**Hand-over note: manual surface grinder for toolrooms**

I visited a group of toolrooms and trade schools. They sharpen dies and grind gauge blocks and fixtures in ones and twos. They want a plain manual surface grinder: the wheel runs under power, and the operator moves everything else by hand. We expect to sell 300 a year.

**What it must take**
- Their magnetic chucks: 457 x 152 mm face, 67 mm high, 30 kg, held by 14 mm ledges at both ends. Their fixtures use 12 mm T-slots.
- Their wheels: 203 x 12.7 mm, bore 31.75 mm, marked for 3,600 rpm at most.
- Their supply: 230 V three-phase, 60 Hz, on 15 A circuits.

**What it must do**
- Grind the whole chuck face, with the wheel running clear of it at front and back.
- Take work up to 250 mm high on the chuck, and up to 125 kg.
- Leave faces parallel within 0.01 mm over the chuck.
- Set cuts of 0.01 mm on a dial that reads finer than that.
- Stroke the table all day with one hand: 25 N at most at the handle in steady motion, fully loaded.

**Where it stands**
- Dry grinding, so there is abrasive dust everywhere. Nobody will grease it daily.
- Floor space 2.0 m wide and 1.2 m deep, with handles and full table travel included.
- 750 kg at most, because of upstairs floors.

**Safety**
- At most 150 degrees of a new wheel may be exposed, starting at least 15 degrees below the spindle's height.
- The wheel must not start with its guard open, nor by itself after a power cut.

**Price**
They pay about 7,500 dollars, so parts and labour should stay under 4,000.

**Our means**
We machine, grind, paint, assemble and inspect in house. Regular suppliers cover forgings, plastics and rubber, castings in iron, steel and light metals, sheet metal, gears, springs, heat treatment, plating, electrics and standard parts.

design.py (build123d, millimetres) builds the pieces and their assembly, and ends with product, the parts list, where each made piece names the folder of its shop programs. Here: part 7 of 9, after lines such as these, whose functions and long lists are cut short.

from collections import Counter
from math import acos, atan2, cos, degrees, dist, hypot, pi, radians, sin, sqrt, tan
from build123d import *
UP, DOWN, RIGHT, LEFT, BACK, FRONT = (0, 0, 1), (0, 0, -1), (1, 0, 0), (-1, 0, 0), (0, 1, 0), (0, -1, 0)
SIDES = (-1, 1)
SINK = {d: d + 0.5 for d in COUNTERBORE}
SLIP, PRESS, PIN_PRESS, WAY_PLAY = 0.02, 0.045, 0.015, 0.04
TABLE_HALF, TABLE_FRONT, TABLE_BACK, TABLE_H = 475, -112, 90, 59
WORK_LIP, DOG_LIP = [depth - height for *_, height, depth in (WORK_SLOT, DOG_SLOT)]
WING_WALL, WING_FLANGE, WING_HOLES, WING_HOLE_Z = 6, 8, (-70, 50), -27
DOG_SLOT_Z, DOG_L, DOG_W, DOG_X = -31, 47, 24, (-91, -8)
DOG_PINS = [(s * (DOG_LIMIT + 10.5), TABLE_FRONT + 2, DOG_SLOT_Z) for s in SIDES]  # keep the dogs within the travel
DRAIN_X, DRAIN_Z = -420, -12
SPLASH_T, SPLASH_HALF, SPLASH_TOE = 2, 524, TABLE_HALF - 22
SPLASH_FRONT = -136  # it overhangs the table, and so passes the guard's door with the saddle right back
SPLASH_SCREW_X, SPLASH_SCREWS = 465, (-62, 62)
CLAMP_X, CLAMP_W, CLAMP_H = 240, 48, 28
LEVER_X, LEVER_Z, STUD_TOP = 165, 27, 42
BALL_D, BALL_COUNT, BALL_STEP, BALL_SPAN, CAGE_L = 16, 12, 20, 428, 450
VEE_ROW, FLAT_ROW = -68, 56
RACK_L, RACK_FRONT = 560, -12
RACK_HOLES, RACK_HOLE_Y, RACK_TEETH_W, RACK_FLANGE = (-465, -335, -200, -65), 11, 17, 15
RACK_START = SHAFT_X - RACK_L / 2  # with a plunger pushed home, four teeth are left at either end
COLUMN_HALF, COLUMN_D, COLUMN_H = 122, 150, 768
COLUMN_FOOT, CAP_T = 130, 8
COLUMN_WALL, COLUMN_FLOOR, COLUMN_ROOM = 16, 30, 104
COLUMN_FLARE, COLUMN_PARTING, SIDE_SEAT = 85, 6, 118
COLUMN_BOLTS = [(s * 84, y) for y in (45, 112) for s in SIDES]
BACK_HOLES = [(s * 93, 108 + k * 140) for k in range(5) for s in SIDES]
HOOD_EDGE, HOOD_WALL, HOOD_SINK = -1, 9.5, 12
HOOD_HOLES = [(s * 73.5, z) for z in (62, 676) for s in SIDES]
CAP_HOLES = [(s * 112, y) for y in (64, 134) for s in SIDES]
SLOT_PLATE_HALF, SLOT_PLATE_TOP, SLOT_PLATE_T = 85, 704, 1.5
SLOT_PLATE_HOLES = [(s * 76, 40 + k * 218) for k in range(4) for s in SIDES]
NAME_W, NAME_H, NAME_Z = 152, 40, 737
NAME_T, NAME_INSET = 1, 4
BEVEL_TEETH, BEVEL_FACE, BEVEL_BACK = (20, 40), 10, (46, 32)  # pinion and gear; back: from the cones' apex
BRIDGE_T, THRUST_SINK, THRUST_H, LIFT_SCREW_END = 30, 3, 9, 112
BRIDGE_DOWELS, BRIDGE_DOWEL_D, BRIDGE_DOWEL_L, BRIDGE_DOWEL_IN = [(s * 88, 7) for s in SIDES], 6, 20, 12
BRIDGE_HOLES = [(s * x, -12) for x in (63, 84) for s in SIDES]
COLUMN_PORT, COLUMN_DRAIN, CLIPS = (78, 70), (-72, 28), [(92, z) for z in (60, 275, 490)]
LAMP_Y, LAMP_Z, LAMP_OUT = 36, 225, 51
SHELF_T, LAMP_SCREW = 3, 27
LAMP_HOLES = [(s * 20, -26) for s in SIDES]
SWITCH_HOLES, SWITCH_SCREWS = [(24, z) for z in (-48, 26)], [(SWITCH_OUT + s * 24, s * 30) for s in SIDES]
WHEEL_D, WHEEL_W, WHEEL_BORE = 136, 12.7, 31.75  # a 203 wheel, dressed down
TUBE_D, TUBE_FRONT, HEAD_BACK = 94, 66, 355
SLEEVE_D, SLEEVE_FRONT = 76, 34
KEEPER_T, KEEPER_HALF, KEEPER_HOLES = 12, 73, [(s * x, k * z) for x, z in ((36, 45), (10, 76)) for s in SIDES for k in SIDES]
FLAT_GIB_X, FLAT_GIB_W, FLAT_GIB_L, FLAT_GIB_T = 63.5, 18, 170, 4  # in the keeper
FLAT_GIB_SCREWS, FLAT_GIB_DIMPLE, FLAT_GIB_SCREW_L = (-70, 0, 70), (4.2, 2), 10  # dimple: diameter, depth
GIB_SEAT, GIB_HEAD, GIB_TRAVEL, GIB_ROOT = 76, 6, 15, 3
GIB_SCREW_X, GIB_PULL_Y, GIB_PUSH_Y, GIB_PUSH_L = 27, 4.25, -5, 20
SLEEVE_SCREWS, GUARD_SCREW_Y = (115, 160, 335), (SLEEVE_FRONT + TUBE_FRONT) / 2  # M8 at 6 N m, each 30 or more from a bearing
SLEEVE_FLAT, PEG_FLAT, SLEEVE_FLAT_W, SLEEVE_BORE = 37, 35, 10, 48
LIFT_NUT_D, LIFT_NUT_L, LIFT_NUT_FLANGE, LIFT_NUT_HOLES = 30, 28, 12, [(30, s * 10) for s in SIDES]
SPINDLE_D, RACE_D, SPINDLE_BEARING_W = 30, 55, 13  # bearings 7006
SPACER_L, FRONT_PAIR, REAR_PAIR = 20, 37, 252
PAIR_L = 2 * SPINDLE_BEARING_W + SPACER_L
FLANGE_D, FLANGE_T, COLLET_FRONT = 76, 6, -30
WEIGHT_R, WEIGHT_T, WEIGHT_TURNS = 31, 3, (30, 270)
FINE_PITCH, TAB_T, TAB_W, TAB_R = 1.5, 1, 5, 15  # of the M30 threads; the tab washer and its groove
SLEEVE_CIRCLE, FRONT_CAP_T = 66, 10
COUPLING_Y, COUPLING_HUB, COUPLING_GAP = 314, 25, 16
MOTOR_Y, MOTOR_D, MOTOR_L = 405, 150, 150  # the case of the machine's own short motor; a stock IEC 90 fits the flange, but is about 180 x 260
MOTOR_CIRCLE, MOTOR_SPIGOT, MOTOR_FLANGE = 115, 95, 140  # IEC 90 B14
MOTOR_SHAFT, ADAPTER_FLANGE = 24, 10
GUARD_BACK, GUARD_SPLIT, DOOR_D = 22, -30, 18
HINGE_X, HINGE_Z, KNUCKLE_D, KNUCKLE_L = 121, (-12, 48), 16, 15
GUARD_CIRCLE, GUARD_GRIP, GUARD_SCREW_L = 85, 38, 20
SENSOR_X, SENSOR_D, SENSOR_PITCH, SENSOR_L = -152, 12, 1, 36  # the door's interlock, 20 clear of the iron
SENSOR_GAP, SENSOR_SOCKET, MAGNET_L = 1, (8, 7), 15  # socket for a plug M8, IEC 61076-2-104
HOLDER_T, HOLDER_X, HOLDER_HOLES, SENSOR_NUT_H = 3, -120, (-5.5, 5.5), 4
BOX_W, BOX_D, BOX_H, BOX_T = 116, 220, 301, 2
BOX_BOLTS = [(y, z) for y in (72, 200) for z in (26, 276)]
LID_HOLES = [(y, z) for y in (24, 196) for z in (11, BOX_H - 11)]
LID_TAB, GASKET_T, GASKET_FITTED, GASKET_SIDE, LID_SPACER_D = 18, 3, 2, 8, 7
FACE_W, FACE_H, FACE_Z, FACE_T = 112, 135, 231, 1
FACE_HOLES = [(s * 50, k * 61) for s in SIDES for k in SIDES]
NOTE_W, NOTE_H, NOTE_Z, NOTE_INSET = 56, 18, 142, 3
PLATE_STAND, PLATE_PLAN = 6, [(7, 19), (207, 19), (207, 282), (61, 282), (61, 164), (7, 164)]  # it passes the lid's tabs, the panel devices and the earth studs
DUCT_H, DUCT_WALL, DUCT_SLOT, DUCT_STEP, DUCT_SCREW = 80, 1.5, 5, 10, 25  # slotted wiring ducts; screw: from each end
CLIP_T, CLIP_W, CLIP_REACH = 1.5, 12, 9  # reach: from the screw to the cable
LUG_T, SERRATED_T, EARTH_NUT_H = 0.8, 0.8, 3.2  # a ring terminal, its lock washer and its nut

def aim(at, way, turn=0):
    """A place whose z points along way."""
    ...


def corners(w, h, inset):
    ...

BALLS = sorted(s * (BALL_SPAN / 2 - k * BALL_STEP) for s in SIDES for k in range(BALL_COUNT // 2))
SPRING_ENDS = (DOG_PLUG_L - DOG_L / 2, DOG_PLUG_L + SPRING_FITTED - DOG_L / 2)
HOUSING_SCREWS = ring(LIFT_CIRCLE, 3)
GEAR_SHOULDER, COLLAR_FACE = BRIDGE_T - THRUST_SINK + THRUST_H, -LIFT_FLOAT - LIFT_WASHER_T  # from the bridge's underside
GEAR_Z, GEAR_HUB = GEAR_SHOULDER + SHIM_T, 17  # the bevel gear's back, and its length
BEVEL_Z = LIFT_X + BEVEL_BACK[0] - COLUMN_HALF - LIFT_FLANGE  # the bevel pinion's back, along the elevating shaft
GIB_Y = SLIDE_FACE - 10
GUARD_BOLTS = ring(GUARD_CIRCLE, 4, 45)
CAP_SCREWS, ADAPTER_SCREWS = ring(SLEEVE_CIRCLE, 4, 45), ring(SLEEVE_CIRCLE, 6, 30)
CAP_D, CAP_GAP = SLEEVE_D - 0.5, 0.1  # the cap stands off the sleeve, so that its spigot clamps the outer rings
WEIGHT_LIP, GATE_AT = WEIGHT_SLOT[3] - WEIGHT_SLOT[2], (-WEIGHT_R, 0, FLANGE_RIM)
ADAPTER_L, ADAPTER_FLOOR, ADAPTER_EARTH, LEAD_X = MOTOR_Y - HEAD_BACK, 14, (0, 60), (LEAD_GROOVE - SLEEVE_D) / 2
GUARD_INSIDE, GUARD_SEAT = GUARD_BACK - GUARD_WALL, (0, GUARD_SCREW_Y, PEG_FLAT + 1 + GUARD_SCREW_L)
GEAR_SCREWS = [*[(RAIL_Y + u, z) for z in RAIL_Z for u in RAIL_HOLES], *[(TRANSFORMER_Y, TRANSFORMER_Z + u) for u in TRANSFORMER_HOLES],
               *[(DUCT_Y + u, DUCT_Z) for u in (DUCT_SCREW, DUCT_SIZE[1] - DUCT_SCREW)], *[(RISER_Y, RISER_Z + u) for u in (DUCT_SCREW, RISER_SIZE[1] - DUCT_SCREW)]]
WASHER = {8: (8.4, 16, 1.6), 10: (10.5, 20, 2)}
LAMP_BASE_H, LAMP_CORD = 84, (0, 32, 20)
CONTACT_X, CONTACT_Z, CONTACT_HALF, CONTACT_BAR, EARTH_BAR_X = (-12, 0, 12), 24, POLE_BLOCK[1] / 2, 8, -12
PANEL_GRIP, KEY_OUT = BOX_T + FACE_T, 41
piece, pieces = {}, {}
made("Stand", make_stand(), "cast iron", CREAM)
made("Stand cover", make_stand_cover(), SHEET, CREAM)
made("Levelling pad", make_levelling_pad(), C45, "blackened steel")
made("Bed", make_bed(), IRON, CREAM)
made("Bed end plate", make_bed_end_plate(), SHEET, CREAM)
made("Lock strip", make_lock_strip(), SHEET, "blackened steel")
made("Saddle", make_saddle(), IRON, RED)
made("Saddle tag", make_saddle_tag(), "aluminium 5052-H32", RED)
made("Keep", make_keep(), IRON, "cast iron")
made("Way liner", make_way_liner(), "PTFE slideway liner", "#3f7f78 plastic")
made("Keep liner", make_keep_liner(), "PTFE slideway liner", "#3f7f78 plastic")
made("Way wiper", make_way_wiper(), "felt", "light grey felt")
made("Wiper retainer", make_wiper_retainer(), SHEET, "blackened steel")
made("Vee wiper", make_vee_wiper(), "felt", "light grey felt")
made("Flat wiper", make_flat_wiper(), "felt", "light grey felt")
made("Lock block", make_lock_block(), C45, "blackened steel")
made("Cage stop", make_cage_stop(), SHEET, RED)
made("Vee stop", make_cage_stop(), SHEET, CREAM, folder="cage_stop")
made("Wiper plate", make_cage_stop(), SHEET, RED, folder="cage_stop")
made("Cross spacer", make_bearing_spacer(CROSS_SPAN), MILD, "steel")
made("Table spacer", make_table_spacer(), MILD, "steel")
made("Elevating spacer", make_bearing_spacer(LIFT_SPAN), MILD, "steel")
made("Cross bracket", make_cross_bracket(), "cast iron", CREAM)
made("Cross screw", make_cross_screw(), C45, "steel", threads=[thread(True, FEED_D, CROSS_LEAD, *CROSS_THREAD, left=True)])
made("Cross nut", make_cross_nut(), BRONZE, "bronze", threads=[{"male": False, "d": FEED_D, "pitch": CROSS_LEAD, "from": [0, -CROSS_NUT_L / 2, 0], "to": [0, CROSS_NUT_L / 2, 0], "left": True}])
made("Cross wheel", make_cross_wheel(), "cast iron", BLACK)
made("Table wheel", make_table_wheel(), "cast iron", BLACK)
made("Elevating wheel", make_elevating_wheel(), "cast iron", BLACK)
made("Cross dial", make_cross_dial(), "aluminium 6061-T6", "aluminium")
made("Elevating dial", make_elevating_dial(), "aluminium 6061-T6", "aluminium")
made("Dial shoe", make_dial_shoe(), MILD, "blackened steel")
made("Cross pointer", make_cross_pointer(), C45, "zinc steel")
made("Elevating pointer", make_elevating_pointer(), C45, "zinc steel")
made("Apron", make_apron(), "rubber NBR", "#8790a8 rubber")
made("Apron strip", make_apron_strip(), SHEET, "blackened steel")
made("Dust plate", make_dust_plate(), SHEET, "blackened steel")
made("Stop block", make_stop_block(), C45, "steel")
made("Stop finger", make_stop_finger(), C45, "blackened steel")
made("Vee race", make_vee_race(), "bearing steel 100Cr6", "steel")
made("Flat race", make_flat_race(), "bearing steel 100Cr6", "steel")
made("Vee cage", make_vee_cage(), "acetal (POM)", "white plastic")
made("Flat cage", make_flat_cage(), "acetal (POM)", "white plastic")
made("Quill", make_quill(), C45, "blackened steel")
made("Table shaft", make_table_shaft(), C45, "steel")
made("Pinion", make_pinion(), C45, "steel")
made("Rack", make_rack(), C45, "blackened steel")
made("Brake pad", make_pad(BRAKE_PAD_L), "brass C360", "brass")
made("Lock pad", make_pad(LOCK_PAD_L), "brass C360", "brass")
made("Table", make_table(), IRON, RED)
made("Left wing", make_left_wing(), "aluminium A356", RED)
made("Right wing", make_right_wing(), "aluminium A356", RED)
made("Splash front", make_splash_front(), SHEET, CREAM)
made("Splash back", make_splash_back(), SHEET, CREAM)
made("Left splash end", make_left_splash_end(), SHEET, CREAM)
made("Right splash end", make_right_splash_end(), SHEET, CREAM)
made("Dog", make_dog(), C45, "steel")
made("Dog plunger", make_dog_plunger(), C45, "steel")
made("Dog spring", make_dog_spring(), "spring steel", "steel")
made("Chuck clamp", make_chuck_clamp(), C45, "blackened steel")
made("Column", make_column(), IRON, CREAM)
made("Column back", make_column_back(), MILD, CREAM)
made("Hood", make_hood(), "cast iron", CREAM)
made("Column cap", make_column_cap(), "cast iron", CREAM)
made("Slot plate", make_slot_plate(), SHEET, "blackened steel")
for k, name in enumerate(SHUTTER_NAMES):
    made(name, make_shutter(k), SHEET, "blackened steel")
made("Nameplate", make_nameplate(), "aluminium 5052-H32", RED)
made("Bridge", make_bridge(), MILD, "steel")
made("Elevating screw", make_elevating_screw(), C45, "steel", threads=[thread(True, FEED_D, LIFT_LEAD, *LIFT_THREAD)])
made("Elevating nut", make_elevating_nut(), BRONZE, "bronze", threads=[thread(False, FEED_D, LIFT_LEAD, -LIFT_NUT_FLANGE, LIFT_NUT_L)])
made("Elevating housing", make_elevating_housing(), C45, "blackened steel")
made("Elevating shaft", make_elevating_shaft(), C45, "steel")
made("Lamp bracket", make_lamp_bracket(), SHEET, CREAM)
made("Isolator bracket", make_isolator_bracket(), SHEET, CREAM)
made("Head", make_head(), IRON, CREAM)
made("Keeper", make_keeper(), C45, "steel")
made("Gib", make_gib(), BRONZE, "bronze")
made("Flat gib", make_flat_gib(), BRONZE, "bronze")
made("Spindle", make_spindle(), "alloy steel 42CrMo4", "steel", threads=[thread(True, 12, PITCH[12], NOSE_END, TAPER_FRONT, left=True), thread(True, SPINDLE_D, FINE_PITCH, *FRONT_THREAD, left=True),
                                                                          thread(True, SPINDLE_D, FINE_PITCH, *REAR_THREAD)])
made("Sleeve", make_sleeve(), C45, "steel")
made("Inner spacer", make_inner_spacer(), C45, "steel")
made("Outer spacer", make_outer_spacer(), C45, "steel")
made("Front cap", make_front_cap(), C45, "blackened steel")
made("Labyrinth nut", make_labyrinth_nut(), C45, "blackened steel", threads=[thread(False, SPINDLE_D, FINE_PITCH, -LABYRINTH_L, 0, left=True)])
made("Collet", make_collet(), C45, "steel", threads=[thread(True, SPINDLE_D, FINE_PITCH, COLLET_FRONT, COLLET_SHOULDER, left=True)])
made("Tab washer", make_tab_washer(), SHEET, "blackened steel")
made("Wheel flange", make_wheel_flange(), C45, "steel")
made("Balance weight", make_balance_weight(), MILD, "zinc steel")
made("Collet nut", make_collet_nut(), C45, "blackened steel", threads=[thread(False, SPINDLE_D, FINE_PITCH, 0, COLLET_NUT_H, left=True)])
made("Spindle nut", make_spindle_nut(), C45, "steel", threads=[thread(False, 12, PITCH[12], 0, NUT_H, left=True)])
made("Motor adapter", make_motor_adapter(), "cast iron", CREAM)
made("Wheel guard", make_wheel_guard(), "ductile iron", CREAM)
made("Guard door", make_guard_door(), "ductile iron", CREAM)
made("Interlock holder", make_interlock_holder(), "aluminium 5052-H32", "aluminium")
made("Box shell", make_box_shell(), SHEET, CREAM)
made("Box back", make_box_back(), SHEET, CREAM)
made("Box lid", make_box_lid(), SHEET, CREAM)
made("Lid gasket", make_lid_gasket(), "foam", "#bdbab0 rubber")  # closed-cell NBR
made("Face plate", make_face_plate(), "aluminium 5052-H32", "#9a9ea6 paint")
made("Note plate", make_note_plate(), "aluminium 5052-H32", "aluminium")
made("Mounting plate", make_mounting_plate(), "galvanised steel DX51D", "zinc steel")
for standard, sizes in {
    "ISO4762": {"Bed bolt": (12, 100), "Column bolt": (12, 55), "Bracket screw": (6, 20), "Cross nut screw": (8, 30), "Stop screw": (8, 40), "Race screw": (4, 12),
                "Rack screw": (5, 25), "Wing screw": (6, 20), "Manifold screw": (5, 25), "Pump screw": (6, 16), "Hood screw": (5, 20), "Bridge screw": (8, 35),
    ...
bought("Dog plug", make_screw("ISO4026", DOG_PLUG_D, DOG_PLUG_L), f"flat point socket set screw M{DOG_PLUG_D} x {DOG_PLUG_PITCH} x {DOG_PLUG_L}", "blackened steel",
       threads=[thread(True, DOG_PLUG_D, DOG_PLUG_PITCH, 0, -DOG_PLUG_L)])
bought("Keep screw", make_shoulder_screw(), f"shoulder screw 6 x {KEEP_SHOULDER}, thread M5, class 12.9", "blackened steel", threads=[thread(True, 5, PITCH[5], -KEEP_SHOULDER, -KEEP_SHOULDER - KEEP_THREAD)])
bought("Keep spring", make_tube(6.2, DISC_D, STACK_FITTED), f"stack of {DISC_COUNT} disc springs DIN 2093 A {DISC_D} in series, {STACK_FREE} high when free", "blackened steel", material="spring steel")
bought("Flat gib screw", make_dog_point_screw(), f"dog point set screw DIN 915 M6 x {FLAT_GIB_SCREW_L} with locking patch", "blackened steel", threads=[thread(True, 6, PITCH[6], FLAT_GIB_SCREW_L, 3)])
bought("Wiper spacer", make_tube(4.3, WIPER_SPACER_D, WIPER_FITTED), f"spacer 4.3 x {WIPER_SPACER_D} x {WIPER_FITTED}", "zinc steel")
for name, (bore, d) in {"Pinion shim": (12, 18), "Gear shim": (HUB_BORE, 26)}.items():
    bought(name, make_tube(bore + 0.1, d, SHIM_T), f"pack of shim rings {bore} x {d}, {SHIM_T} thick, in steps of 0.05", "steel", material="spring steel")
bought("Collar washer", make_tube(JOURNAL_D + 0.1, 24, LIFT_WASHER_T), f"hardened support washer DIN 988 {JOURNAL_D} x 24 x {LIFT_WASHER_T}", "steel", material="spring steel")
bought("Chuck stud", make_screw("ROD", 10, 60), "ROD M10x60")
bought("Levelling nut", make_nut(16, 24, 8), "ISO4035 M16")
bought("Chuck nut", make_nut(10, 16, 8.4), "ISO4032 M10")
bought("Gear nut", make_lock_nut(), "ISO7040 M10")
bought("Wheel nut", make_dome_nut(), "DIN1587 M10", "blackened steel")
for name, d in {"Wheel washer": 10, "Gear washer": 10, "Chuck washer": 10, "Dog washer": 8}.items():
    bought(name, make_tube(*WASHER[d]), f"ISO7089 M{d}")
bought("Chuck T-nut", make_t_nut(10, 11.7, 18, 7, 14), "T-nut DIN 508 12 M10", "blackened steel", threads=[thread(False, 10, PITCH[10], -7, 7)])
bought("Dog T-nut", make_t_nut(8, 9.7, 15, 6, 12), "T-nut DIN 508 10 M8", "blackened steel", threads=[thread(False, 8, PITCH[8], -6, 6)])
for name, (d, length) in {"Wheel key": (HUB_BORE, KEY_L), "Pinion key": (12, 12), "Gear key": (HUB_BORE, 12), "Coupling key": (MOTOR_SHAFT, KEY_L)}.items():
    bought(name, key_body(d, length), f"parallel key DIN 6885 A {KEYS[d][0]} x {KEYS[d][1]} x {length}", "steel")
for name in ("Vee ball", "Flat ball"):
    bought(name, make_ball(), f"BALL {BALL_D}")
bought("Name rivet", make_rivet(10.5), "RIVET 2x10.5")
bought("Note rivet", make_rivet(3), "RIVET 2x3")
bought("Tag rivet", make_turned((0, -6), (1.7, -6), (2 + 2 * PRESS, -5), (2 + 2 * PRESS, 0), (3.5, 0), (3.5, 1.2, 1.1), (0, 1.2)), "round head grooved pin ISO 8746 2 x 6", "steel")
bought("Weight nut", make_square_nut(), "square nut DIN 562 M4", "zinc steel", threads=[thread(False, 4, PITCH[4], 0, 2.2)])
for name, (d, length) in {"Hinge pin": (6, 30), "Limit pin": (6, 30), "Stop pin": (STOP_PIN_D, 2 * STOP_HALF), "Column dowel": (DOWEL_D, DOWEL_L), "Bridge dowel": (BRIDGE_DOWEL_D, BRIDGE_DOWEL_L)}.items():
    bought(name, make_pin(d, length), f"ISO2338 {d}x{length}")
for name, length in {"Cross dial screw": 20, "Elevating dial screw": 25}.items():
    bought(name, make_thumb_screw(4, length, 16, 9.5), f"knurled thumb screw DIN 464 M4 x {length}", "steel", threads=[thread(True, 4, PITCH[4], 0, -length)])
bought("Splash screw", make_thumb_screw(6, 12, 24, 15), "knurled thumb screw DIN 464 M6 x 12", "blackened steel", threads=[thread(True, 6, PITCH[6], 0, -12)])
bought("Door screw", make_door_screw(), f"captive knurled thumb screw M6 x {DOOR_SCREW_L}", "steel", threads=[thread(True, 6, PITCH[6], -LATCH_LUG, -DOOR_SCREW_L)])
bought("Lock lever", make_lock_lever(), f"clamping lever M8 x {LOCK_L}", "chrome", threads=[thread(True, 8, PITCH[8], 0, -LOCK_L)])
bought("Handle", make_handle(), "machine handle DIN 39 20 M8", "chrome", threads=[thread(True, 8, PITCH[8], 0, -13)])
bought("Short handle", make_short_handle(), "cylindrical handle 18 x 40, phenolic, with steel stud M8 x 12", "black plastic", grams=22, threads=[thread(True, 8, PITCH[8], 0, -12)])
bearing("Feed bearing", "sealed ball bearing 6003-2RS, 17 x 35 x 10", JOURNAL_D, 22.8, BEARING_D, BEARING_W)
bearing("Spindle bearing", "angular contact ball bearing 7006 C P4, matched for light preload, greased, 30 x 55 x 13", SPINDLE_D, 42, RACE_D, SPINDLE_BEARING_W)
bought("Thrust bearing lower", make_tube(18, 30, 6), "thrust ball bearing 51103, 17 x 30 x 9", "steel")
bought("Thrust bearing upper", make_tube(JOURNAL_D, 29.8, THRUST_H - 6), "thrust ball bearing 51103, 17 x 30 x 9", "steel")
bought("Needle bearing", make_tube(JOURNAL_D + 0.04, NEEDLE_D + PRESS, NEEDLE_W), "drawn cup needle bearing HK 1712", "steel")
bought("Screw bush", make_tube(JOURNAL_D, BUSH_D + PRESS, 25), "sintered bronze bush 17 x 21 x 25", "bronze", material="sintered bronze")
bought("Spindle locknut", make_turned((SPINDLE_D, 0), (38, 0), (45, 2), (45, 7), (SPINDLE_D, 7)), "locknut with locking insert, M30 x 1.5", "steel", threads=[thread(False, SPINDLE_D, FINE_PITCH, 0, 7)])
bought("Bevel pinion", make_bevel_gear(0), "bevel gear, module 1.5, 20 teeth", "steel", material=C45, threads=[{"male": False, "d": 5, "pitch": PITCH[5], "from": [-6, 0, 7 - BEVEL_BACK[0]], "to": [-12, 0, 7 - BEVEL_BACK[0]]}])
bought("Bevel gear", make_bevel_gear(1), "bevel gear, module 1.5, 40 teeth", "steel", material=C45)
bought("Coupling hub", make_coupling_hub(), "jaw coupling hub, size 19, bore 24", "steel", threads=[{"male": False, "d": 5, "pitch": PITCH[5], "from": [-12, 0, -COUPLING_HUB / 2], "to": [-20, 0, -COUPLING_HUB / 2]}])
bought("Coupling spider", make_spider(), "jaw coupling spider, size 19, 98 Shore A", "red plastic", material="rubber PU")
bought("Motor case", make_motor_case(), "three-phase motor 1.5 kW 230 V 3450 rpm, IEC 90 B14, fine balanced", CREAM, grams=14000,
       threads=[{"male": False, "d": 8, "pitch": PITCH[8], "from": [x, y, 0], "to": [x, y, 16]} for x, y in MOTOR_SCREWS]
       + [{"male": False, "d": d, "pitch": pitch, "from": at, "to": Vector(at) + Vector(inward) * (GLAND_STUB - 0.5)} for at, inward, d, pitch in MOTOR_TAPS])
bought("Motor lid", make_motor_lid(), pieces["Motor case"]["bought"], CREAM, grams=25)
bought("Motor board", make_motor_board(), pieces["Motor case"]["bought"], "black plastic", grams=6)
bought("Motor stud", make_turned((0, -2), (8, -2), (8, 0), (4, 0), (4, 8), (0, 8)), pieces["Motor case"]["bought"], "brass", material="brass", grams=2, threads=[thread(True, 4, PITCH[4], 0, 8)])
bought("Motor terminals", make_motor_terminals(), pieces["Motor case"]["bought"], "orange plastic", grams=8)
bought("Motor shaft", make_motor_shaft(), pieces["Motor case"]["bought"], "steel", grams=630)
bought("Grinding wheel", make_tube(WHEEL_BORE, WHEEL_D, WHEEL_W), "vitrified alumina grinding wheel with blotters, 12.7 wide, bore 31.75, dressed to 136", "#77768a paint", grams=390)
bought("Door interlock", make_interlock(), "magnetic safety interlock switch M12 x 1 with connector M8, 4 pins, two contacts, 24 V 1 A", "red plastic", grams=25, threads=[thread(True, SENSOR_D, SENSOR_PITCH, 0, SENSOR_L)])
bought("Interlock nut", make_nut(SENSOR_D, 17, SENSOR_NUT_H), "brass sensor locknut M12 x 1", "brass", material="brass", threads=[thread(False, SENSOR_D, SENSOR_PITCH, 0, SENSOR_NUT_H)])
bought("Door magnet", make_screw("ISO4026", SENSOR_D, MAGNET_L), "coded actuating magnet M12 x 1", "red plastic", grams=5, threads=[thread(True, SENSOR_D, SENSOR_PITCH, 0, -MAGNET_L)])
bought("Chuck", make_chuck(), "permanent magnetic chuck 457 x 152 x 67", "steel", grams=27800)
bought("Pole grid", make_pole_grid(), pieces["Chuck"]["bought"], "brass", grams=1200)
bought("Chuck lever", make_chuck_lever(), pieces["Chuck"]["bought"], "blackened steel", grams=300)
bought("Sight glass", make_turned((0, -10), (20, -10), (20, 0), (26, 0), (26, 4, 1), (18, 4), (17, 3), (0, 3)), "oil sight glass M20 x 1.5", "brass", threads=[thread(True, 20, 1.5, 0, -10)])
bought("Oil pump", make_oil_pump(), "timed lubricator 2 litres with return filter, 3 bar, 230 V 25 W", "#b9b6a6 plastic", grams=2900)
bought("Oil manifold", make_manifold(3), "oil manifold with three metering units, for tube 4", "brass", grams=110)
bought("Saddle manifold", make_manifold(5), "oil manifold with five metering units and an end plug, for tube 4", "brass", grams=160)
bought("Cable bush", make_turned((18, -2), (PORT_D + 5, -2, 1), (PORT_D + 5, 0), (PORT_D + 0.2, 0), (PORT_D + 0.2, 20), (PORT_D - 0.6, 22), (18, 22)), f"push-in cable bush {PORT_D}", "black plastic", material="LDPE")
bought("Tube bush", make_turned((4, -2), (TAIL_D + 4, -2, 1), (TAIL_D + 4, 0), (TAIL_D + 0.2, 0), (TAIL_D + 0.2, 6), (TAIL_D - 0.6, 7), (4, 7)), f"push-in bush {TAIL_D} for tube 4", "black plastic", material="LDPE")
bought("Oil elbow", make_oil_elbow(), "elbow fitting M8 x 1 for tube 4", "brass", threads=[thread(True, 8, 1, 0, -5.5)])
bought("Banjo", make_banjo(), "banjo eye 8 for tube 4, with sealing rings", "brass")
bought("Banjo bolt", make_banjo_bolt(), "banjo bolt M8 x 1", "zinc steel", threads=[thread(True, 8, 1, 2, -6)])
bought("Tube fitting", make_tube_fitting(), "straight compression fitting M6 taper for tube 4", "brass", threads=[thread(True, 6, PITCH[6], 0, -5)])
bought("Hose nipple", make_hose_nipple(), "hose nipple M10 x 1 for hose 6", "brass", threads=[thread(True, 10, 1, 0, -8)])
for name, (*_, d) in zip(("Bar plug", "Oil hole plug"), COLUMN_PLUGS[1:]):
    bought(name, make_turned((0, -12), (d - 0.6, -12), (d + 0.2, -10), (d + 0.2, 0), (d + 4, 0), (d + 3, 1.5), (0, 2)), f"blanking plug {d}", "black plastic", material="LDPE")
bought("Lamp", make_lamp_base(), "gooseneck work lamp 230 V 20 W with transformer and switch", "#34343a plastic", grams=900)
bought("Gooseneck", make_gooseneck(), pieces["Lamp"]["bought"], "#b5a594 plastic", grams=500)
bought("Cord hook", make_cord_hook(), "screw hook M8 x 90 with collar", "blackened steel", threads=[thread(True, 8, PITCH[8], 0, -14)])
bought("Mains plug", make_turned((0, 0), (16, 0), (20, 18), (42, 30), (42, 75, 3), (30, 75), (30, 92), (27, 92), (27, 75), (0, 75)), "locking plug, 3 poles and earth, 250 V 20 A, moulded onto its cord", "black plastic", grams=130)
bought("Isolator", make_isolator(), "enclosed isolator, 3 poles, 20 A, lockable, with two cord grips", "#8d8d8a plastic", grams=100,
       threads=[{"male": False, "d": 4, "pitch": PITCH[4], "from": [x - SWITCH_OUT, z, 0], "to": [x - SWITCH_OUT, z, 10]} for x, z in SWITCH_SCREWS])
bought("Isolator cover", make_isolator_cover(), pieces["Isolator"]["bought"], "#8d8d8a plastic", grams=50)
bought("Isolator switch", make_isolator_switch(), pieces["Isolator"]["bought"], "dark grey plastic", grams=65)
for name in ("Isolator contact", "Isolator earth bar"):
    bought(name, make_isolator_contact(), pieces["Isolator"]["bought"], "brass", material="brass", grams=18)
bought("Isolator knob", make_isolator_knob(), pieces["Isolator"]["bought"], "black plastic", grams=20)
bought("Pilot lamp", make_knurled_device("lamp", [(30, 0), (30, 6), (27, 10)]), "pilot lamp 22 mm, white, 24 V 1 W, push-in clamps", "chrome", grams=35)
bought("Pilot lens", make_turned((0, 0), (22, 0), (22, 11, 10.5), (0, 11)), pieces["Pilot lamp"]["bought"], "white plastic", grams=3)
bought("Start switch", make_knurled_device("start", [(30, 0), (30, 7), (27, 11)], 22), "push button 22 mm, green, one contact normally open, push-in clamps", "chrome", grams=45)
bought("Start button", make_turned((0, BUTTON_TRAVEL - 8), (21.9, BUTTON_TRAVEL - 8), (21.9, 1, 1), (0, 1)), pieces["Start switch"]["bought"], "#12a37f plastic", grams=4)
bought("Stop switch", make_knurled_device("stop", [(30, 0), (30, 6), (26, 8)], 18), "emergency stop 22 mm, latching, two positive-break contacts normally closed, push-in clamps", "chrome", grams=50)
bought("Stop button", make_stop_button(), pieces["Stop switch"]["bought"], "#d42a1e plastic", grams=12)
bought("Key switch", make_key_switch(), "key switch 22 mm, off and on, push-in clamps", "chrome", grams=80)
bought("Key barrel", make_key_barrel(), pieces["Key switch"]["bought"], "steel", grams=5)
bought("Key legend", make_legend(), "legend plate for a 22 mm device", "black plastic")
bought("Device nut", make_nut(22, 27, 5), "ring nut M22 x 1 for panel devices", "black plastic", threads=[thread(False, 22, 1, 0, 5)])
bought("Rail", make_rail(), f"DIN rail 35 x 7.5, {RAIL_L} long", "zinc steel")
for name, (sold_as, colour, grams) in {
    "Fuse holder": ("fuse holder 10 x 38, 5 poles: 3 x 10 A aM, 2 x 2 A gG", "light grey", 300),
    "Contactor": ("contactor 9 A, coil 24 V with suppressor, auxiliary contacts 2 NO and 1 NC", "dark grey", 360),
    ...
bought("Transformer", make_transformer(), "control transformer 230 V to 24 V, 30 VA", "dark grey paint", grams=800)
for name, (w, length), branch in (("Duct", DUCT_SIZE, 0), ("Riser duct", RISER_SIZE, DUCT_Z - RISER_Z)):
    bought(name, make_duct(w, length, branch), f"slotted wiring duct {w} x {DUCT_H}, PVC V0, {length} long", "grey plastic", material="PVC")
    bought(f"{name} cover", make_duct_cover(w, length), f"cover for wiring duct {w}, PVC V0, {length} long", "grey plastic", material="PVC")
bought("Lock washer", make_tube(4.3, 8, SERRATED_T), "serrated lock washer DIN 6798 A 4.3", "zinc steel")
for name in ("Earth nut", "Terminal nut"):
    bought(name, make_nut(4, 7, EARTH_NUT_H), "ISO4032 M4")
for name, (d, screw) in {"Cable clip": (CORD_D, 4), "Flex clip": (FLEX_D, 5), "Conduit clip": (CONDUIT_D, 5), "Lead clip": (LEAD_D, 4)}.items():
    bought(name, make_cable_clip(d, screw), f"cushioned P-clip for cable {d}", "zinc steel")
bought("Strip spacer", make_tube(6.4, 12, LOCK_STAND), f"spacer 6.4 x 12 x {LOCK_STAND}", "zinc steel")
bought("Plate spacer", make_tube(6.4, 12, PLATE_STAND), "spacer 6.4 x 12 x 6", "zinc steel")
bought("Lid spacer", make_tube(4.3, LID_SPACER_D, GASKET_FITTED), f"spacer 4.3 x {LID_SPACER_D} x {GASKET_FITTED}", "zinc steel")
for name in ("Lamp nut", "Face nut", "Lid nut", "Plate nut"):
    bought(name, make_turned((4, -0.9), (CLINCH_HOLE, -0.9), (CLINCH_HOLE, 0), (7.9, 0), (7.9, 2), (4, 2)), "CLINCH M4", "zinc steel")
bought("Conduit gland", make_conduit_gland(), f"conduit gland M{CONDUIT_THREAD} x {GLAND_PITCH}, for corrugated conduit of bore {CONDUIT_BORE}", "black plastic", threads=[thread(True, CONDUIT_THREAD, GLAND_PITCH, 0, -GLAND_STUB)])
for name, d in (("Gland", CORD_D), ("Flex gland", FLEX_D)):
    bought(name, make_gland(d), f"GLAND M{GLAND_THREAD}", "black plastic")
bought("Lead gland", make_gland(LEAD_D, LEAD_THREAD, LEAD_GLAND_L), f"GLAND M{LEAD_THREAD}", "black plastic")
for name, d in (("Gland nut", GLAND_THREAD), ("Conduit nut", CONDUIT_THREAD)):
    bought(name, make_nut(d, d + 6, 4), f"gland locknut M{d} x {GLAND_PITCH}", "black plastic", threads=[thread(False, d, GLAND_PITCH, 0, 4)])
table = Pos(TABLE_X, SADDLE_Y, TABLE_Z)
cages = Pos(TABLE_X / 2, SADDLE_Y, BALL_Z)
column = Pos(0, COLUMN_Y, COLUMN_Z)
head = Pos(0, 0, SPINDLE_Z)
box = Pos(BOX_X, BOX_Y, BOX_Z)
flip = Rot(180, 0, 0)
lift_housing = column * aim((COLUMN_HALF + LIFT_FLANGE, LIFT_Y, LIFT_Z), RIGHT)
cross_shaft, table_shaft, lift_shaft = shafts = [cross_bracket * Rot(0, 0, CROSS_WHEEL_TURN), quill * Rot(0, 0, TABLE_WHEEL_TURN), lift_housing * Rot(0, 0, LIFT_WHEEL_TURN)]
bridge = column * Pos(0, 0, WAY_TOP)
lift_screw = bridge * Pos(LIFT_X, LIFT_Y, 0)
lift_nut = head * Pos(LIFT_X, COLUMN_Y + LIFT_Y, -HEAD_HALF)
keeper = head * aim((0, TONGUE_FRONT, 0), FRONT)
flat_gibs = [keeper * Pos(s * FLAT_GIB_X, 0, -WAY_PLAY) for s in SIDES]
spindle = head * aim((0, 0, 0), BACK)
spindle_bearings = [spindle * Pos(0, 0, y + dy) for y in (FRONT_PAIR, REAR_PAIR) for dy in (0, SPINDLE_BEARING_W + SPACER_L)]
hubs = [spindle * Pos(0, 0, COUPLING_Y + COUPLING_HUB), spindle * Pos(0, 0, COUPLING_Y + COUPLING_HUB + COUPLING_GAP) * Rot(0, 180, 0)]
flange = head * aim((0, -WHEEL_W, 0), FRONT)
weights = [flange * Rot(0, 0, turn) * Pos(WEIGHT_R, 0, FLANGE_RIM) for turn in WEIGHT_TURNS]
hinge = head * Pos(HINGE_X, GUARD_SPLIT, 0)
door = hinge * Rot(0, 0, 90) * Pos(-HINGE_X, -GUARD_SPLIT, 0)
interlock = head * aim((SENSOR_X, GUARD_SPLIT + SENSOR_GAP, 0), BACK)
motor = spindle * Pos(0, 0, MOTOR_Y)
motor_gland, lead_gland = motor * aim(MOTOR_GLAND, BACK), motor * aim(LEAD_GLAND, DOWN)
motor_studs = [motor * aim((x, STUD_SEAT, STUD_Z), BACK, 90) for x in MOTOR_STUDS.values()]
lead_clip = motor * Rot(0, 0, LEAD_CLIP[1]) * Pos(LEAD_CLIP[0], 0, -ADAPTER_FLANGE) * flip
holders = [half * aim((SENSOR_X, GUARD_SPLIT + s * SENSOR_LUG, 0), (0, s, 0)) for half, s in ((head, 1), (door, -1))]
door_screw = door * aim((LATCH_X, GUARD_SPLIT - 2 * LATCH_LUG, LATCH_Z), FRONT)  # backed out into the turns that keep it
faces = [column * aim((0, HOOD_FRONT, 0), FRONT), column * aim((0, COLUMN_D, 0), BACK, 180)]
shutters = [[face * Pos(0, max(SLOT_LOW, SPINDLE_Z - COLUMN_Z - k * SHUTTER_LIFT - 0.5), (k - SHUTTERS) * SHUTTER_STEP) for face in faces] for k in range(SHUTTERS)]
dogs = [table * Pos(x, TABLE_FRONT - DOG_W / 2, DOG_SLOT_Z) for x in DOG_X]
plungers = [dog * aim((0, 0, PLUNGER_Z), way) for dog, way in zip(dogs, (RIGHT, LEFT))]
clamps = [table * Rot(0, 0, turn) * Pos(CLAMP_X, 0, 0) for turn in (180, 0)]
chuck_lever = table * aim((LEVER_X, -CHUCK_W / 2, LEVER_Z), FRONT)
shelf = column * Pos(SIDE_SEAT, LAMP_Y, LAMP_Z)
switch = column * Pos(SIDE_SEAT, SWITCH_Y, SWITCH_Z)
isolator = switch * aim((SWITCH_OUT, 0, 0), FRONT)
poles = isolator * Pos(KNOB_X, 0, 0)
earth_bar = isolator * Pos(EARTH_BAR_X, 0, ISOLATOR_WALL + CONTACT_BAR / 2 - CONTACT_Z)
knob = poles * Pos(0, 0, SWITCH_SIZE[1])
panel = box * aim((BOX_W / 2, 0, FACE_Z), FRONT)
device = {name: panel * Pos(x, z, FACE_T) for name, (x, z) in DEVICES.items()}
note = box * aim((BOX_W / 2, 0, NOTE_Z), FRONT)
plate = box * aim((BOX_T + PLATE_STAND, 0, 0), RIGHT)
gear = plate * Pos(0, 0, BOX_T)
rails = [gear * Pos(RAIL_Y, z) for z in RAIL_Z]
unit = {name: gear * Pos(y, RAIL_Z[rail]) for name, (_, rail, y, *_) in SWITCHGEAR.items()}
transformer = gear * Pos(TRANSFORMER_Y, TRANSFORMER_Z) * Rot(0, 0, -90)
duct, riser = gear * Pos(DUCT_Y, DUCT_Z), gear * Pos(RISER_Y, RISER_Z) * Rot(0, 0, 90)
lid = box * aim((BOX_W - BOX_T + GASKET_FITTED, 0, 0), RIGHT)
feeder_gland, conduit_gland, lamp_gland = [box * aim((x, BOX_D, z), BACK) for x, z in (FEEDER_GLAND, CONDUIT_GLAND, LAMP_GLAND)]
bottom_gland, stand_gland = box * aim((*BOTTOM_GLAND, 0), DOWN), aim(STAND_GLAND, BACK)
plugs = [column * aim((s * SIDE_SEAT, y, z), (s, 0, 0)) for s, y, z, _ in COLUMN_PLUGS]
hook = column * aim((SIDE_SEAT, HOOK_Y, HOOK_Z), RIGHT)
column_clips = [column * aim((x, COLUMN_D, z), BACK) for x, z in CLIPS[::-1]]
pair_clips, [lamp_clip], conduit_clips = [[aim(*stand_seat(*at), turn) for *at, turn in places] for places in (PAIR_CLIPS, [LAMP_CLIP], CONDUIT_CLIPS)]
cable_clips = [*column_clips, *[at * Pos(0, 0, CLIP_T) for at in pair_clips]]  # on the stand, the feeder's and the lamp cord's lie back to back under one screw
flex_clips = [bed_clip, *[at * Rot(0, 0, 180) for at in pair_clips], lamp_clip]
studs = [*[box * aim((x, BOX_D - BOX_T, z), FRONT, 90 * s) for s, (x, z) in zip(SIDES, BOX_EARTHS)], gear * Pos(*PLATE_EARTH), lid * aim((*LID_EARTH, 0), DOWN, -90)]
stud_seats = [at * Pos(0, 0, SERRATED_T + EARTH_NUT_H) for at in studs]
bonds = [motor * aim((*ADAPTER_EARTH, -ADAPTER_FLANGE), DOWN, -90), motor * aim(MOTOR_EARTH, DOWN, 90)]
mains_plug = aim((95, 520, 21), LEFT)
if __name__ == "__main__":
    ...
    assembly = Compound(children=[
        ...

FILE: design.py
        cages * Pos(0, FLAT_ROW, -BALL_D / 2) * piece["Flat cage"],  # Flat cage-1
        *[cages * Pos(x, VEE_ROW, 0) * piece["Vee ball"] for x in BALLS],  # Vee ball
        *[cages * Pos(x, FLAT_ROW, 0) * piece["Flat ball"] for x in BALLS],  # Flat ball
        table * piece["Table"],  # Table-1
        table * Pos(RACK_START, RACK_FRONT, -TABLE_H) * piece["Rack"],  # Rack-1
        *[table * aim((x, RACK_HOLE_Y, -TABLE_H - RACK_FLANGE), DOWN) * piece["Rack screw"] for x in RACK_HOLES],  # Rack screw
        table * aim((DRAIN_X, TABLE_BACK - 0.5, DRAIN_Z), BACK) * piece["Drain plug"],  # Drain plug-1
        table * Pos(-TABLE_HALF, 0, 0) * piece["Left wing"],  # Left wing-1
        table * Pos(TABLE_HALF, 0, 0) * piece["Right wing"],  # Right wing-1
        *[table * aim((s * (TABLE_HALF + WING_FLANGE), y, WING_HOLE_Z), (s, 0, 0)) * piece["Wing screw"] for s in SIDES for y in WING_HOLES],  # Wing screw
        table * Pos(0, SPLASH_FRONT, 0) * piece["Splash front"],  # Splash front-1
        table * Pos(0, TABLE_BACK, 0) * piece["Splash back"],  # Splash back-1
        table * piece["Left splash end"],  # Left splash end-1
        table * piece["Right splash end"],  # Right splash end-1
        *[table * Pos(s * SPLASH_SCREW_X, y, SPLASH_T) * piece["Splash screw"] for s in SIDES for y in SPLASH_SCREWS],  # Splash screw
        *[at * Rot(0, 0, turn) * piece["Dog"] for at, turn in zip(dogs, (0, 180))],  # Dog
        *[at * aim((0, DOG_W / 2 + DOG_LIP, 0), FRONT) * piece["Dog T-nut"] for at in dogs],  # Dog T-nut
        *[at * aim((0, -DOG_W / 2, 0), FRONT) * piece["Dog washer"] for at in dogs],  # Dog washer
        *[at * aim((0, -DOG_W / 2 - WASHER[8][2], 0), FRONT) * piece["Dog bolt"] for at in dogs],  # Dog bolt
        *[at * Pos(0, 0, SPRING_ENDS[1]) * piece["Dog plunger"] for at in plungers],  # Dog plunger
        *[at * Pos(0, 0, SPRING_ENDS[0]) * piece["Dog spring"] for at in plungers],  # Dog spring
        *[at * Pos(0, 0, -DOG_L / 2) * flip * piece["Dog plug"] for at in plungers],  # Dog plug
        *[table * aim(at, BACK) * piece["Limit pin"] for at in DOG_PINS],  # Limit pin
        table * piece["Chuck"],  # Chuck-1
        table * piece["Pole grid"],  # Pole grid-1
        chuck_lever * piece["Chuck lever"],  # Chuck lever-1
        *[at * piece["Chuck clamp"] for at in clamps],  # Chuck clamp
        *[at * Pos(0, 0, -WORK_LIP) * piece["Chuck T-nut"] for at in clamps],  # Chuck T-nut
        *[at * Pos(0, 0, STUD_TOP) * piece["Chuck stud"] for at in clamps],  # Chuck stud
        *[at * Pos(0, 0, CLAMP_H) * piece["Chuck washer"] for at in clamps],  # Chuck washer
        *[at * Pos(0, 0, CLAMP_H + 2) * piece["Chuck nut"] for at in clamps],  # Chuck nut
        column * piece["Column"],  # Column-1
        *[column * Pos(x, y, COLUMN_FLOOR) * piece["Column bolt"] for x, y in COLUMN_BOLTS],  # Column bolt
        faces[1] * piece["Column back"],  # Column back-1
        *[faces[1] * Pos(x, z, -SINK[5]) * piece["Back screw"] for x, z in BACK_HOLES],  # Back screw
        column * aim((-SIDE_SEAT, *COLUMN_PORT), RIGHT) * piece["Cable bush"],  # Cable bush-3
        column * piece["Hood"],  # Hood-1
        *[faces[0] * Pos(x, z, -HOOD_SINK) * piece["Hood screw"] for x, z in HOOD_HOLES],  # Hood screw
        column * Pos(0, 0, COLUMN_H) * piece["Column cap"],  # Column cap-1
        *[column * Pos(x, y, COLUMN_H + CAP_T) * piece["Cap screw"] for x, y in CAP_HOLES],  # Cap screw
        *[at * piece["Slot plate"] for at in faces],  # Slot plate
        *[at * Pos(x, z, SLOT_PLATE_T) * piece["Slot plate screw"] for at in faces for x, z in SLOT_PLATE_HOLES],  # Slot plate screw
        *[at * piece["Shutter A"] for at in shutters[0]],  # Shutter A
        *[at * piece["Shutter B"] for at in shutters[1]],  # Shutter B
        *[at * piece["Shutter C"] for at in shutters[2]],  # Shutter C
        *[at * piece["Shutter D"] for at in shutters[3]],  # Shutter D
        *[at * piece["Shutter E"] for at in shutters[4]],  # Shutter E
        faces[0] * Pos(0, NAME_Z, 0) * piece["Nameplate"],  # Nameplate-1
        *[faces[0] * Pos(x, NAME_Z + z, NAME_T) * piece["Name rivet"] for x, z in corners(NAME_W, NAME_H, NAME_INSET)],  # Name rivet
        *[at * piece["Bar plug"] for at in plugs[:2]],  # Bar plug
        plugs[2] * piece["Oil hole plug"],  # Oil hole plug-1
        bridge * piece["Bridge"],  # Bridge-1
        *[bridge * Pos(x, y, BRIDGE_T - SINK[8]) * piece["Bridge screw"] for x, y in BRIDGE_HOLES],  # Bridge screw
        *[bridge * Pos(x, y, -BRIDGE_DOWEL_IN) * piece["Bridge dowel"] for x, y in BRIDGE_DOWELS],  # Bridge dowel
        lift_screw * piece["Elevating screw"],  # Elevating screw-1
        lift_screw * Pos(0, 0, COLLAR_FACE) * piece["Collar washer"],  # Collar washer-1
        lift_screw * piece["Screw bush"],  # Screw bush-1
        lift_screw * Pos(0, 0, BRIDGE_T - THRUST_SINK) * piece["Thrust bearing lower"],  # Thrust bearing lower-1
        lift_screw * Pos(0, 0, BRIDGE_T - THRUST_SINK + 6) * piece["Thrust bearing upper"],  # Thrust bearing upper-1
        lift_screw * Pos(0, 0, GEAR_Z + 8) * piece["Gear key"],  # Gear key-1
        lift_screw * Pos(0, 0, GEAR_SHOULDER) * piece["Gear shim"],  # Gear shim-1
        lift_shaft * Pos(0, 0, BEVEL_Z) * piece["Pinion shim"],  # Pinion shim-1
        lift_screw * Pos(0, 0, GEAR_Z + BEVEL_BACK[1]) * piece["Bevel gear"],  # Bevel gear-1
        lift_shaft * Pos(0, 0, BEVEL_Z - BEVEL_BACK[0]) * flip * piece["Bevel pinion"],  # Bevel pinion-1
        lift_shaft * piece["Elevating shaft"],  # Elevating shaft-1
        lift_housing * piece["Elevating housing"],  # Elevating housing-1
        *[lift_housing * Pos(x, y, -SINK[5]) * piece["Housing screw"] for x, y in HOUSING_SCREWS],  # Housing screw
        head * piece["Head"],  # Head-1
        keeper * piece["Keeper"],  # Keeper-1

        *[keeper * Pos(x, z, KEEPER_T - SINK[6]) * piece["Keeper screw"] for x, z in KEEPER_HOLES],  # Keeper screw
        *[at * piece["Flat gib"] for at in flat_gibs],  # Flat gib
        *[at * Pos(0, z, FLAT_GIB_T - FLAT_GIB_DIMPLE[1]) * piece["Flat gib screw"] for at in flat_gibs for z in FLAT_GIB_SCREWS],  # Flat gib screw
        head * Pos(0, GIB_Y, 0) * piece["Gib"],  # Gib-1
        head * Pos(GIB_SCREW_X, GIB_Y + GIB_PUSH_Y, GIB_SEAT - GIB_TRAVEL + GIB_PUSH_L) * piece["Gib set screw"],  # Gib set screw-1
        head * Pos(GIB_SCREW_X, GIB_Y + GIB_PULL_Y, GIB_SEAT + GIB_HEAD) * piece["Gib screw"],  # Gib screw-1
        lift_nut * piece["Elevating nut"],  # Elevating nut-1
        *[lift_nut * aim((x, y, -LIFT_NUT_FLANGE), DOWN) * piece["Lift nut screw"] for x, y in LIFT_NUT_HOLES],  # Lift nut screw
        spindle * Pos(0, 0, SLEEVE_FRONT) * piece["Sleeve"],  # Sleeve-1
        *[head * Pos(0, y, SLEEVE_FLAT + 10) * piece["Sleeve screw"] for y in SLEEVE_SCREWS],  # Sleeve screw
        spindle * piece["Spindle"],  # Spindle-1
        *[at * piece["Spindle bearing inner"] for at in spindle_bearings],  # Spindle bearing inner
        *[at * piece["Spindle bearing outer"] for at in spindle_bearings],  # Spindle bearing outer
        *[at * Pos(0, 0, SPINDLE_BEARING_W) * piece["Inner spacer"] for at in spindle_bearings[::2]],  # Inner spacer
        *[at * Pos(0, 0, SPINDLE_BEARING_W) * piece["Outer spacer"] for at in spindle_bearings[::2]],  # Outer spacer
        spindle * Pos(0, 0, FRONT_PAIR) * piece["Labyrinth nut"],  # Labyrinth nut-1
        spindle * Pos(0, 0, REAR_PAIR + PAIR_L) * piece["Spindle locknut"],  # Spindle locknut-1
        spindle * Pos(0, 0, SLEEVE_FRONT - CAP_GAP) * piece["Front cap"],  # Front cap-1
        *[spindle * Pos(x, y, SLEEVE_FRONT - CAP_GAP - FRONT_CAP_T + SINK[4]) * flip * piece["Front cap screw"] for x, y in CAP_SCREWS],  # Front cap screw
        *[at * piece["Coupling hub"] for at in hubs],  # Coupling hub
        *[at * Pos(0, 0, -COUPLING_HUB / 2) * piece["Coupling key"] for at in hubs],  # Coupling key
        *[at * aim((-18, 0, -COUPLING_HUB / 2), LEFT) * piece["Hub screw"] for at in hubs],  # Hub screw
        lift_shaft * aim((SLIP / 2 - 12, 0, BEVEL_Z - 7), LEFT) * piece["Hub screw"],  # Hub screw-3
        hubs[0] * Pos(0, 0, 2) * piece["Coupling spider"],  # Coupling spider-1
        spindle * Pos(0, 0, HEAD_BACK) * piece["Motor adapter"],  # Motor adapter-1
        *[spindle * Pos(x, y, HEAD_BACK + ADAPTER_FLOOR) * piece["Adapter screw"] for x, y in ADAPTER_SCREWS],  # Adapter screw
        motor * piece["Motor case"],  # Motor case-1
        motor * piece["Motor lid"],  # Motor lid-1
        motor * piece["Motor board"],  # Motor board-1
        motor * piece["Motor terminals"],  # Motor terminals-1
        *[at * piece["Motor stud"] for at in motor_studs],  # Motor stud
        spindle * Pos(0, 0, MOTOR_Y) * Rot(0, 0, 180) * piece["Motor shaft"],  # Motor shaft-1
        *[spindle * Rot(0, 0, turn) * Pos(0, MOTOR_CIRCLE / 2, MOTOR_Y - ADAPTER_FLANGE) * flip * piece["Motor screw"] for turn in range(45, 360, 90)],  # Motor screw
        spindle * piece["Collet"],  # Collet-1
        spindle * Pos(0, 0, -WHEEL_W) * piece["Grinding wheel"],  # Grinding wheel-1
        flange * piece["Wheel flange"],  # Wheel flange-1
        *[at * piece["Balance weight"] for at in weights],  # Balance weight
        *[at * Pos(0, 0, WEIGHT_T) * piece["Weight screw"] for at in weights],  # Weight screw
        *[at * Pos(0, 0, -WEIGHT_LIP) * flip * piece["Weight nut"] for at in weights],  # Weight nut
        flange * Pos(0, 0, FLANGE_T) * piece["Tab washer"],  # Tab washer-1
        flange * Pos(0, 0, FLANGE_T + TAB_T) * piece["Collet nut"],  # Collet nut-1
        head * aim((0, COLLET_FRONT, 0), FRONT) * piece["Spindle nut"],  # Spindle nut-1
        head * piece["Wheel guard"],  # Wheel guard-1
        head * Pos(GUARD_SEAT) * piece["Guard screw"],  # Guard screw-1
        *[head * aim((x, TUBE_FRONT - GUARD_GRIP, z), FRONT) * piece["Guard bolt"] for x, z in GUARD_BOLTS],  # Guard bolt
        door * piece["Guard door"],  # Guard door-1
        *[hinge * Pos(0, 0, z - KNUCKLE_L) * piece["Hinge pin"] for z in HINGE_Z],  # Hinge pin
        door_screw * piece["Door screw"],  # Door screw-1
        interlock * piece["Door interlock"],  # Door interlock-1
        door * aim((SENSOR_X, GUARD_SPLIT - SENSOR_GAP - MAGNET_L, 0), FRONT) * piece["Door magnet"],  # Door magnet-1
        *[at * piece["Interlock holder"] for at in holders],  # Interlock holder
        *[at * Pos(HOLDER_X - SENSOR_X, v, HOLDER_T) * piece["Holder screw"] for at in holders for v in HOLDER_HOLES],  # Holder screw
        *[at * side * piece["Interlock nut"] for at in holders for side in (flip, Pos(0, 0, HOLDER_T))],  # Interlock nut
        shelf * piece["Lamp bracket"],  # Lamp bracket-1
        switch * piece["Isolator bracket"],  # Isolator bracket-1
        *[at * aim((SHELF_T, y, z), RIGHT) * piece["Shelf screw"] for at, places in ((shelf, LAMP_HOLES), (switch, SWITCH_HOLES)) for y, z in places],  # Shelf screw
        shelf * Pos(LAMP_OUT, 0, 0) * piece["Lamp"],  # Lamp-1
        shelf * Pos(LAMP_OUT, 0, LAMP_BASE_H) * Rot(0, 0, -4) * piece["Gooseneck"],  # Gooseneck-1
        *[shelf * Pos(LAMP_OUT + s * LAMP_SCREW, k * LAMP_SCREW, 5) * piece["Lamp screw"] for s in SIDES for k in SIDES],  # Lamp screw
        isolator * piece["Isolator"],  # Isolator-1
        isolator * piece["Isolator cover"],  # Isolator cover-1
        poles * piece["Isolator switch"],  # Isolator switch-1
        *[poles * Pos(x, 0, 0) * piece["Isolator contact"] for x in CONTACT_X],  # Isolator contact
        earth_bar * piece["Isolator earth bar"],  # Isolator earth bar-1
        knob * piece["Isolator knob"],  # Isolator knob-1
        *[switch * aim((x, SHELF_T, z), BACK) * piece["Isolator screw"] for x, z in SWITCH_SCREWS],  # Isolator screw
        hook * piece["Cord hook"],  # Cord hook-1
        mains_plug * piece["Mains plug"],  # Mains plug-1
        box * piece["Box shell"],  # Box shell-1
        box * piece["Box back"],  # Box back-1
        lid * piece["Box lid"],  # Box lid-1
        lid * Pos(0, 0, -GASKET_T) * piece["Lid gasket"],  # Lid gasket-1
        *[lid * Pos(y, z, BOX_T) * piece["Lid screw"] for y, z in LID_HOLES],  # Lid screw
        panel * piece["Face plate"],  # Face plate-1
        *[panel * Pos(x, z, FACE_T) * piece["Face screw"] for x, z in FACE_HOLES],  # Face screw
        note * piece["Note plate"],  # Note plate-1
        *[note * Pos(x, z, NAME_T) * piece["Note rivet"] for x, z in corners(NOTE_W, NOTE_H, NOTE_INSET)],  # Note rivet
        device["lamp"] * piece["Pilot lamp"],  # Pilot lamp-1
        device["lamp"] * Pos(0, 0, 10) * piece["Pilot lens"],  # Pilot lens-1
        device["start"] * piece["Start switch"],  # Start switch-1
        device["start"] * Pos(0, 0, 11) * piece["Start button"],  # Start button-1
        device["stop"] * piece["Stop switch"],  # Stop switch-1
        device["stop"] * Pos(0, 0, 8) * piece["Stop button"],  # Stop button-1
        device["key"] * piece["Key legend"],  # Key legend-1
        device["key"] * Pos(0, 0, 0.5) * piece["Key switch"],  # Key switch-1
        device["key"] * Pos(0, 0, KEY_OUT + 0.5) * piece["Key barrel"],  # Key barrel-1
        *[at * Pos(0, 0, -PANEL_GRIP) * flip * piece["Device nut"] for at in device.values()],  # Device nut
        plate * piece["Mounting plate"],  # Mounting plate-1
        *[plate * Pos(y, z, -PLATE_STAND) * piece["Plate spacer"] for y, z in BOX_BOLTS],  # Plate spacer
        *[plate * Pos(y, z, BOX_T) * piece["Box bolt"] for y, z in BOX_BOLTS],  # Box bolt
        *[at * piece["Rail"] for at in rails],  # Rail
        unit["Fuse holder"] * piece["Fuse holder"],  # Fuse holder-1
        unit["Contactor"] * piece["Contactor"],  # Contactor-1
        unit["Overload relay"] * piece["Overload relay"],  # Overload relay-1
        unit["Safety relay"] * piece["Safety relay"],  # Safety relay-1
        unit["Terminal block"] * piece["Terminal block"],  # Terminal block-1
        unit["Control fuse"] * piece["Control fuse"],  # Control fuse-1
        transformer * piece["Transformer"],  # Transformer-1

        duct * piece["Duct"],  # Duct-1
        duct * Pos(0, 0, DUCT_H) * piece["Duct cover"],  # Duct cover-1
        riser * piece["Riser duct"],  # Riser duct-1
        riser * Pos(0, 0, DUCT_H) * piece["Riser duct cover"],  # Riser duct cover-1
        *[gear * Pos(y, z, 1) * piece["Gear screw"] for y, z in GEAR_SCREWS],  # Gear screw
        *[at * Pos(0, 0, -BOX_T) * flip * piece["Earth screw"] for at in studs],  # Earth screw
        *[at * piece["Lock washer"] for at in studs],  # Lock washer
        *[at * Pos(0, 0, SERRATED_T) * piece["Earth nut"] for at in studs],  # Earth nut
        *[at * Pos(0, 0, LUG_T) * piece["Lock washer"] for at in (*stud_seats, *bonds, *motor_studs)],  # Lock washer
        *[at * Pos(0, 0, LUG_T + SERRATED_T) * piece["Terminal nut"] for at in (*stud_seats, *motor_studs)],  # Terminal nut
        *[at * Pos(0, 0, LUG_T + SERRATED_T) * piece["Bond screw"] for at in bonds],  # Bond screw
        *[shelf * aim((LAMP_OUT + s * LAMP_SCREW, k * LAMP_SCREW, -SHELF_T), DOWN) * piece["Lamp nut"] for s in SIDES for k in SIDES],  # Lamp nut
        *[panel * Pos(x, z, -BOX_T) * flip * piece["Face nut"] for x, z in FACE_HOLES],  # Face nut
        *[lid * Pos(y, z, -GASKET_FITTED - BOX_T) * flip * piece["Lid nut"] for y, z in LID_HOLES],  # Lid nut
        *[lid * Pos(y, z, -GASKET_FITTED) * piece["Lid spacer"] for y, z in LID_HOLES],  # Lid spacer
        *[plate * Pos(y, z, 0) * flip * piece["Plate nut"] for y, z in GEAR_SCREWS],  # Plate nut
        *[at * piece["Conduit gland"] for at in (conduit_gland, motor_gland)],  # Conduit gland
        conduit_gland * Pos(0, 0, -BOX_T) * flip * piece["Conduit nut"],  # Conduit nut-1
        feeder_gland * piece["Gland"],  # Gland-1
        *[at * piece["Flex gland"] for at in (lamp_gland, bottom_gland, stand_gland)],  # Flex gland
        *[at * Pos(0, 0, -BOX_T) * flip * piece["Gland nut"] for at in (feeder_gland, lamp_gland, bottom_gland)],  # Gland nut
        lead_gland * piece["Lead gland"],  # Lead gland-1
        *[at * piece["Cable clip"] for at in cable_clips],  # Cable clip
        *[at * piece["Flex clip"] for at in flex_clips],  # Flex clip
        *[at * piece["Conduit clip"] for at in conduit_clips],  # Conduit clip
        lead_clip * piece["Lead clip"],  # Lead clip-1
        *[at * Pos(0, 0, CLIP_T) * piece["Clip screw"] for at in (*column_clips, lamp_clip, lead_clip)],  # Clip screw
        *[at * Pos(0, 0, 2 * CLIP_T) * piece["Pair screw"] for at in pair_clips],  # Pair screw
        *[at * Pos(0, 0, CLIP_T) * piece["Conduit screw"] for at in conduit_clips],  # Conduit screw
    ])

    count = Counter(copy.label for copy in assembly.children)

    def each(*names):
        """Copies by name: "Dog" is all of them, "Dog-2" one, "Race screw-1..10" a run."""
        found = []
        for name in names:
            kind, numbers = (name, f"1..{count[name]}") if name in count else name.rsplit("-", 1)
            first, _, last = numbers.partition("..")
            found += [f"{kind}-{k}" for k in range(int(first), int(last or first) + 1)]
        return found

    def put(way, travel, *steps):
        """One step for each name, or tuple of names, all from the same side."""
        steps = [step if isinstance(step, tuple) else (step,) for step in steps]
        return [{"put": list(step) if step[0][0] == "@" else each(*step), "from": list(way), "travel": travel} for step in steps]

    def group(name, first, *steps):
        return [{"group": name, "steps": [{"put": each(first)}, *sum(steps, [])]}]

    def point(place, *local):
        return [round(v, 3) for v in (place * Pos(*local) if local else place).position]

    def way(place, axis=UP):
        return [round(v, 6) for v in (place * Pos(axis)).position - place.position]

    def joint(name, kind, on, place, axis, span=None, **more):
        return {"name": name, "type": kind, "on": on, "moves": name, "at": point(place), "axis": list(axis), **({"range": list(span)} if span else {}), **more}

    def rings(name, k):
        return (f"{name} bearing inner-{k}", f"{name} bearing outer-{k}")

    def wheel_steps(k, name, handle, shoe=None):
        """A handwheel gets its handle, and its dial if it has a shoe, and then goes onto its shaft."""
        out, back, key = [way(shafts[k - 1], axis) for axis in (UP, DOWN, RIGHT)]
        dial = put(back, 50, f"{name} dial", shoe) + put(out, 30, f"{name} dial screw") if shoe else []
        return [*group(f"{name.lower()} handwheel", f"{name} wheel", put(out, 15, handle), dial), *put(key, 10, f"Wheel key-{k}"),
                *put(out, 70, f"@{name.lower()} handwheel", f"Wheel washer-{k}", f"Wheel nut-{k}")]

    def wheel_body(k):
        return each(f"Wheel key-{k}", f"Wheel washer-{k}", f"Wheel nut-{k}", f"Feed bearing inner-{2 * k - 1}..{2 * k}")
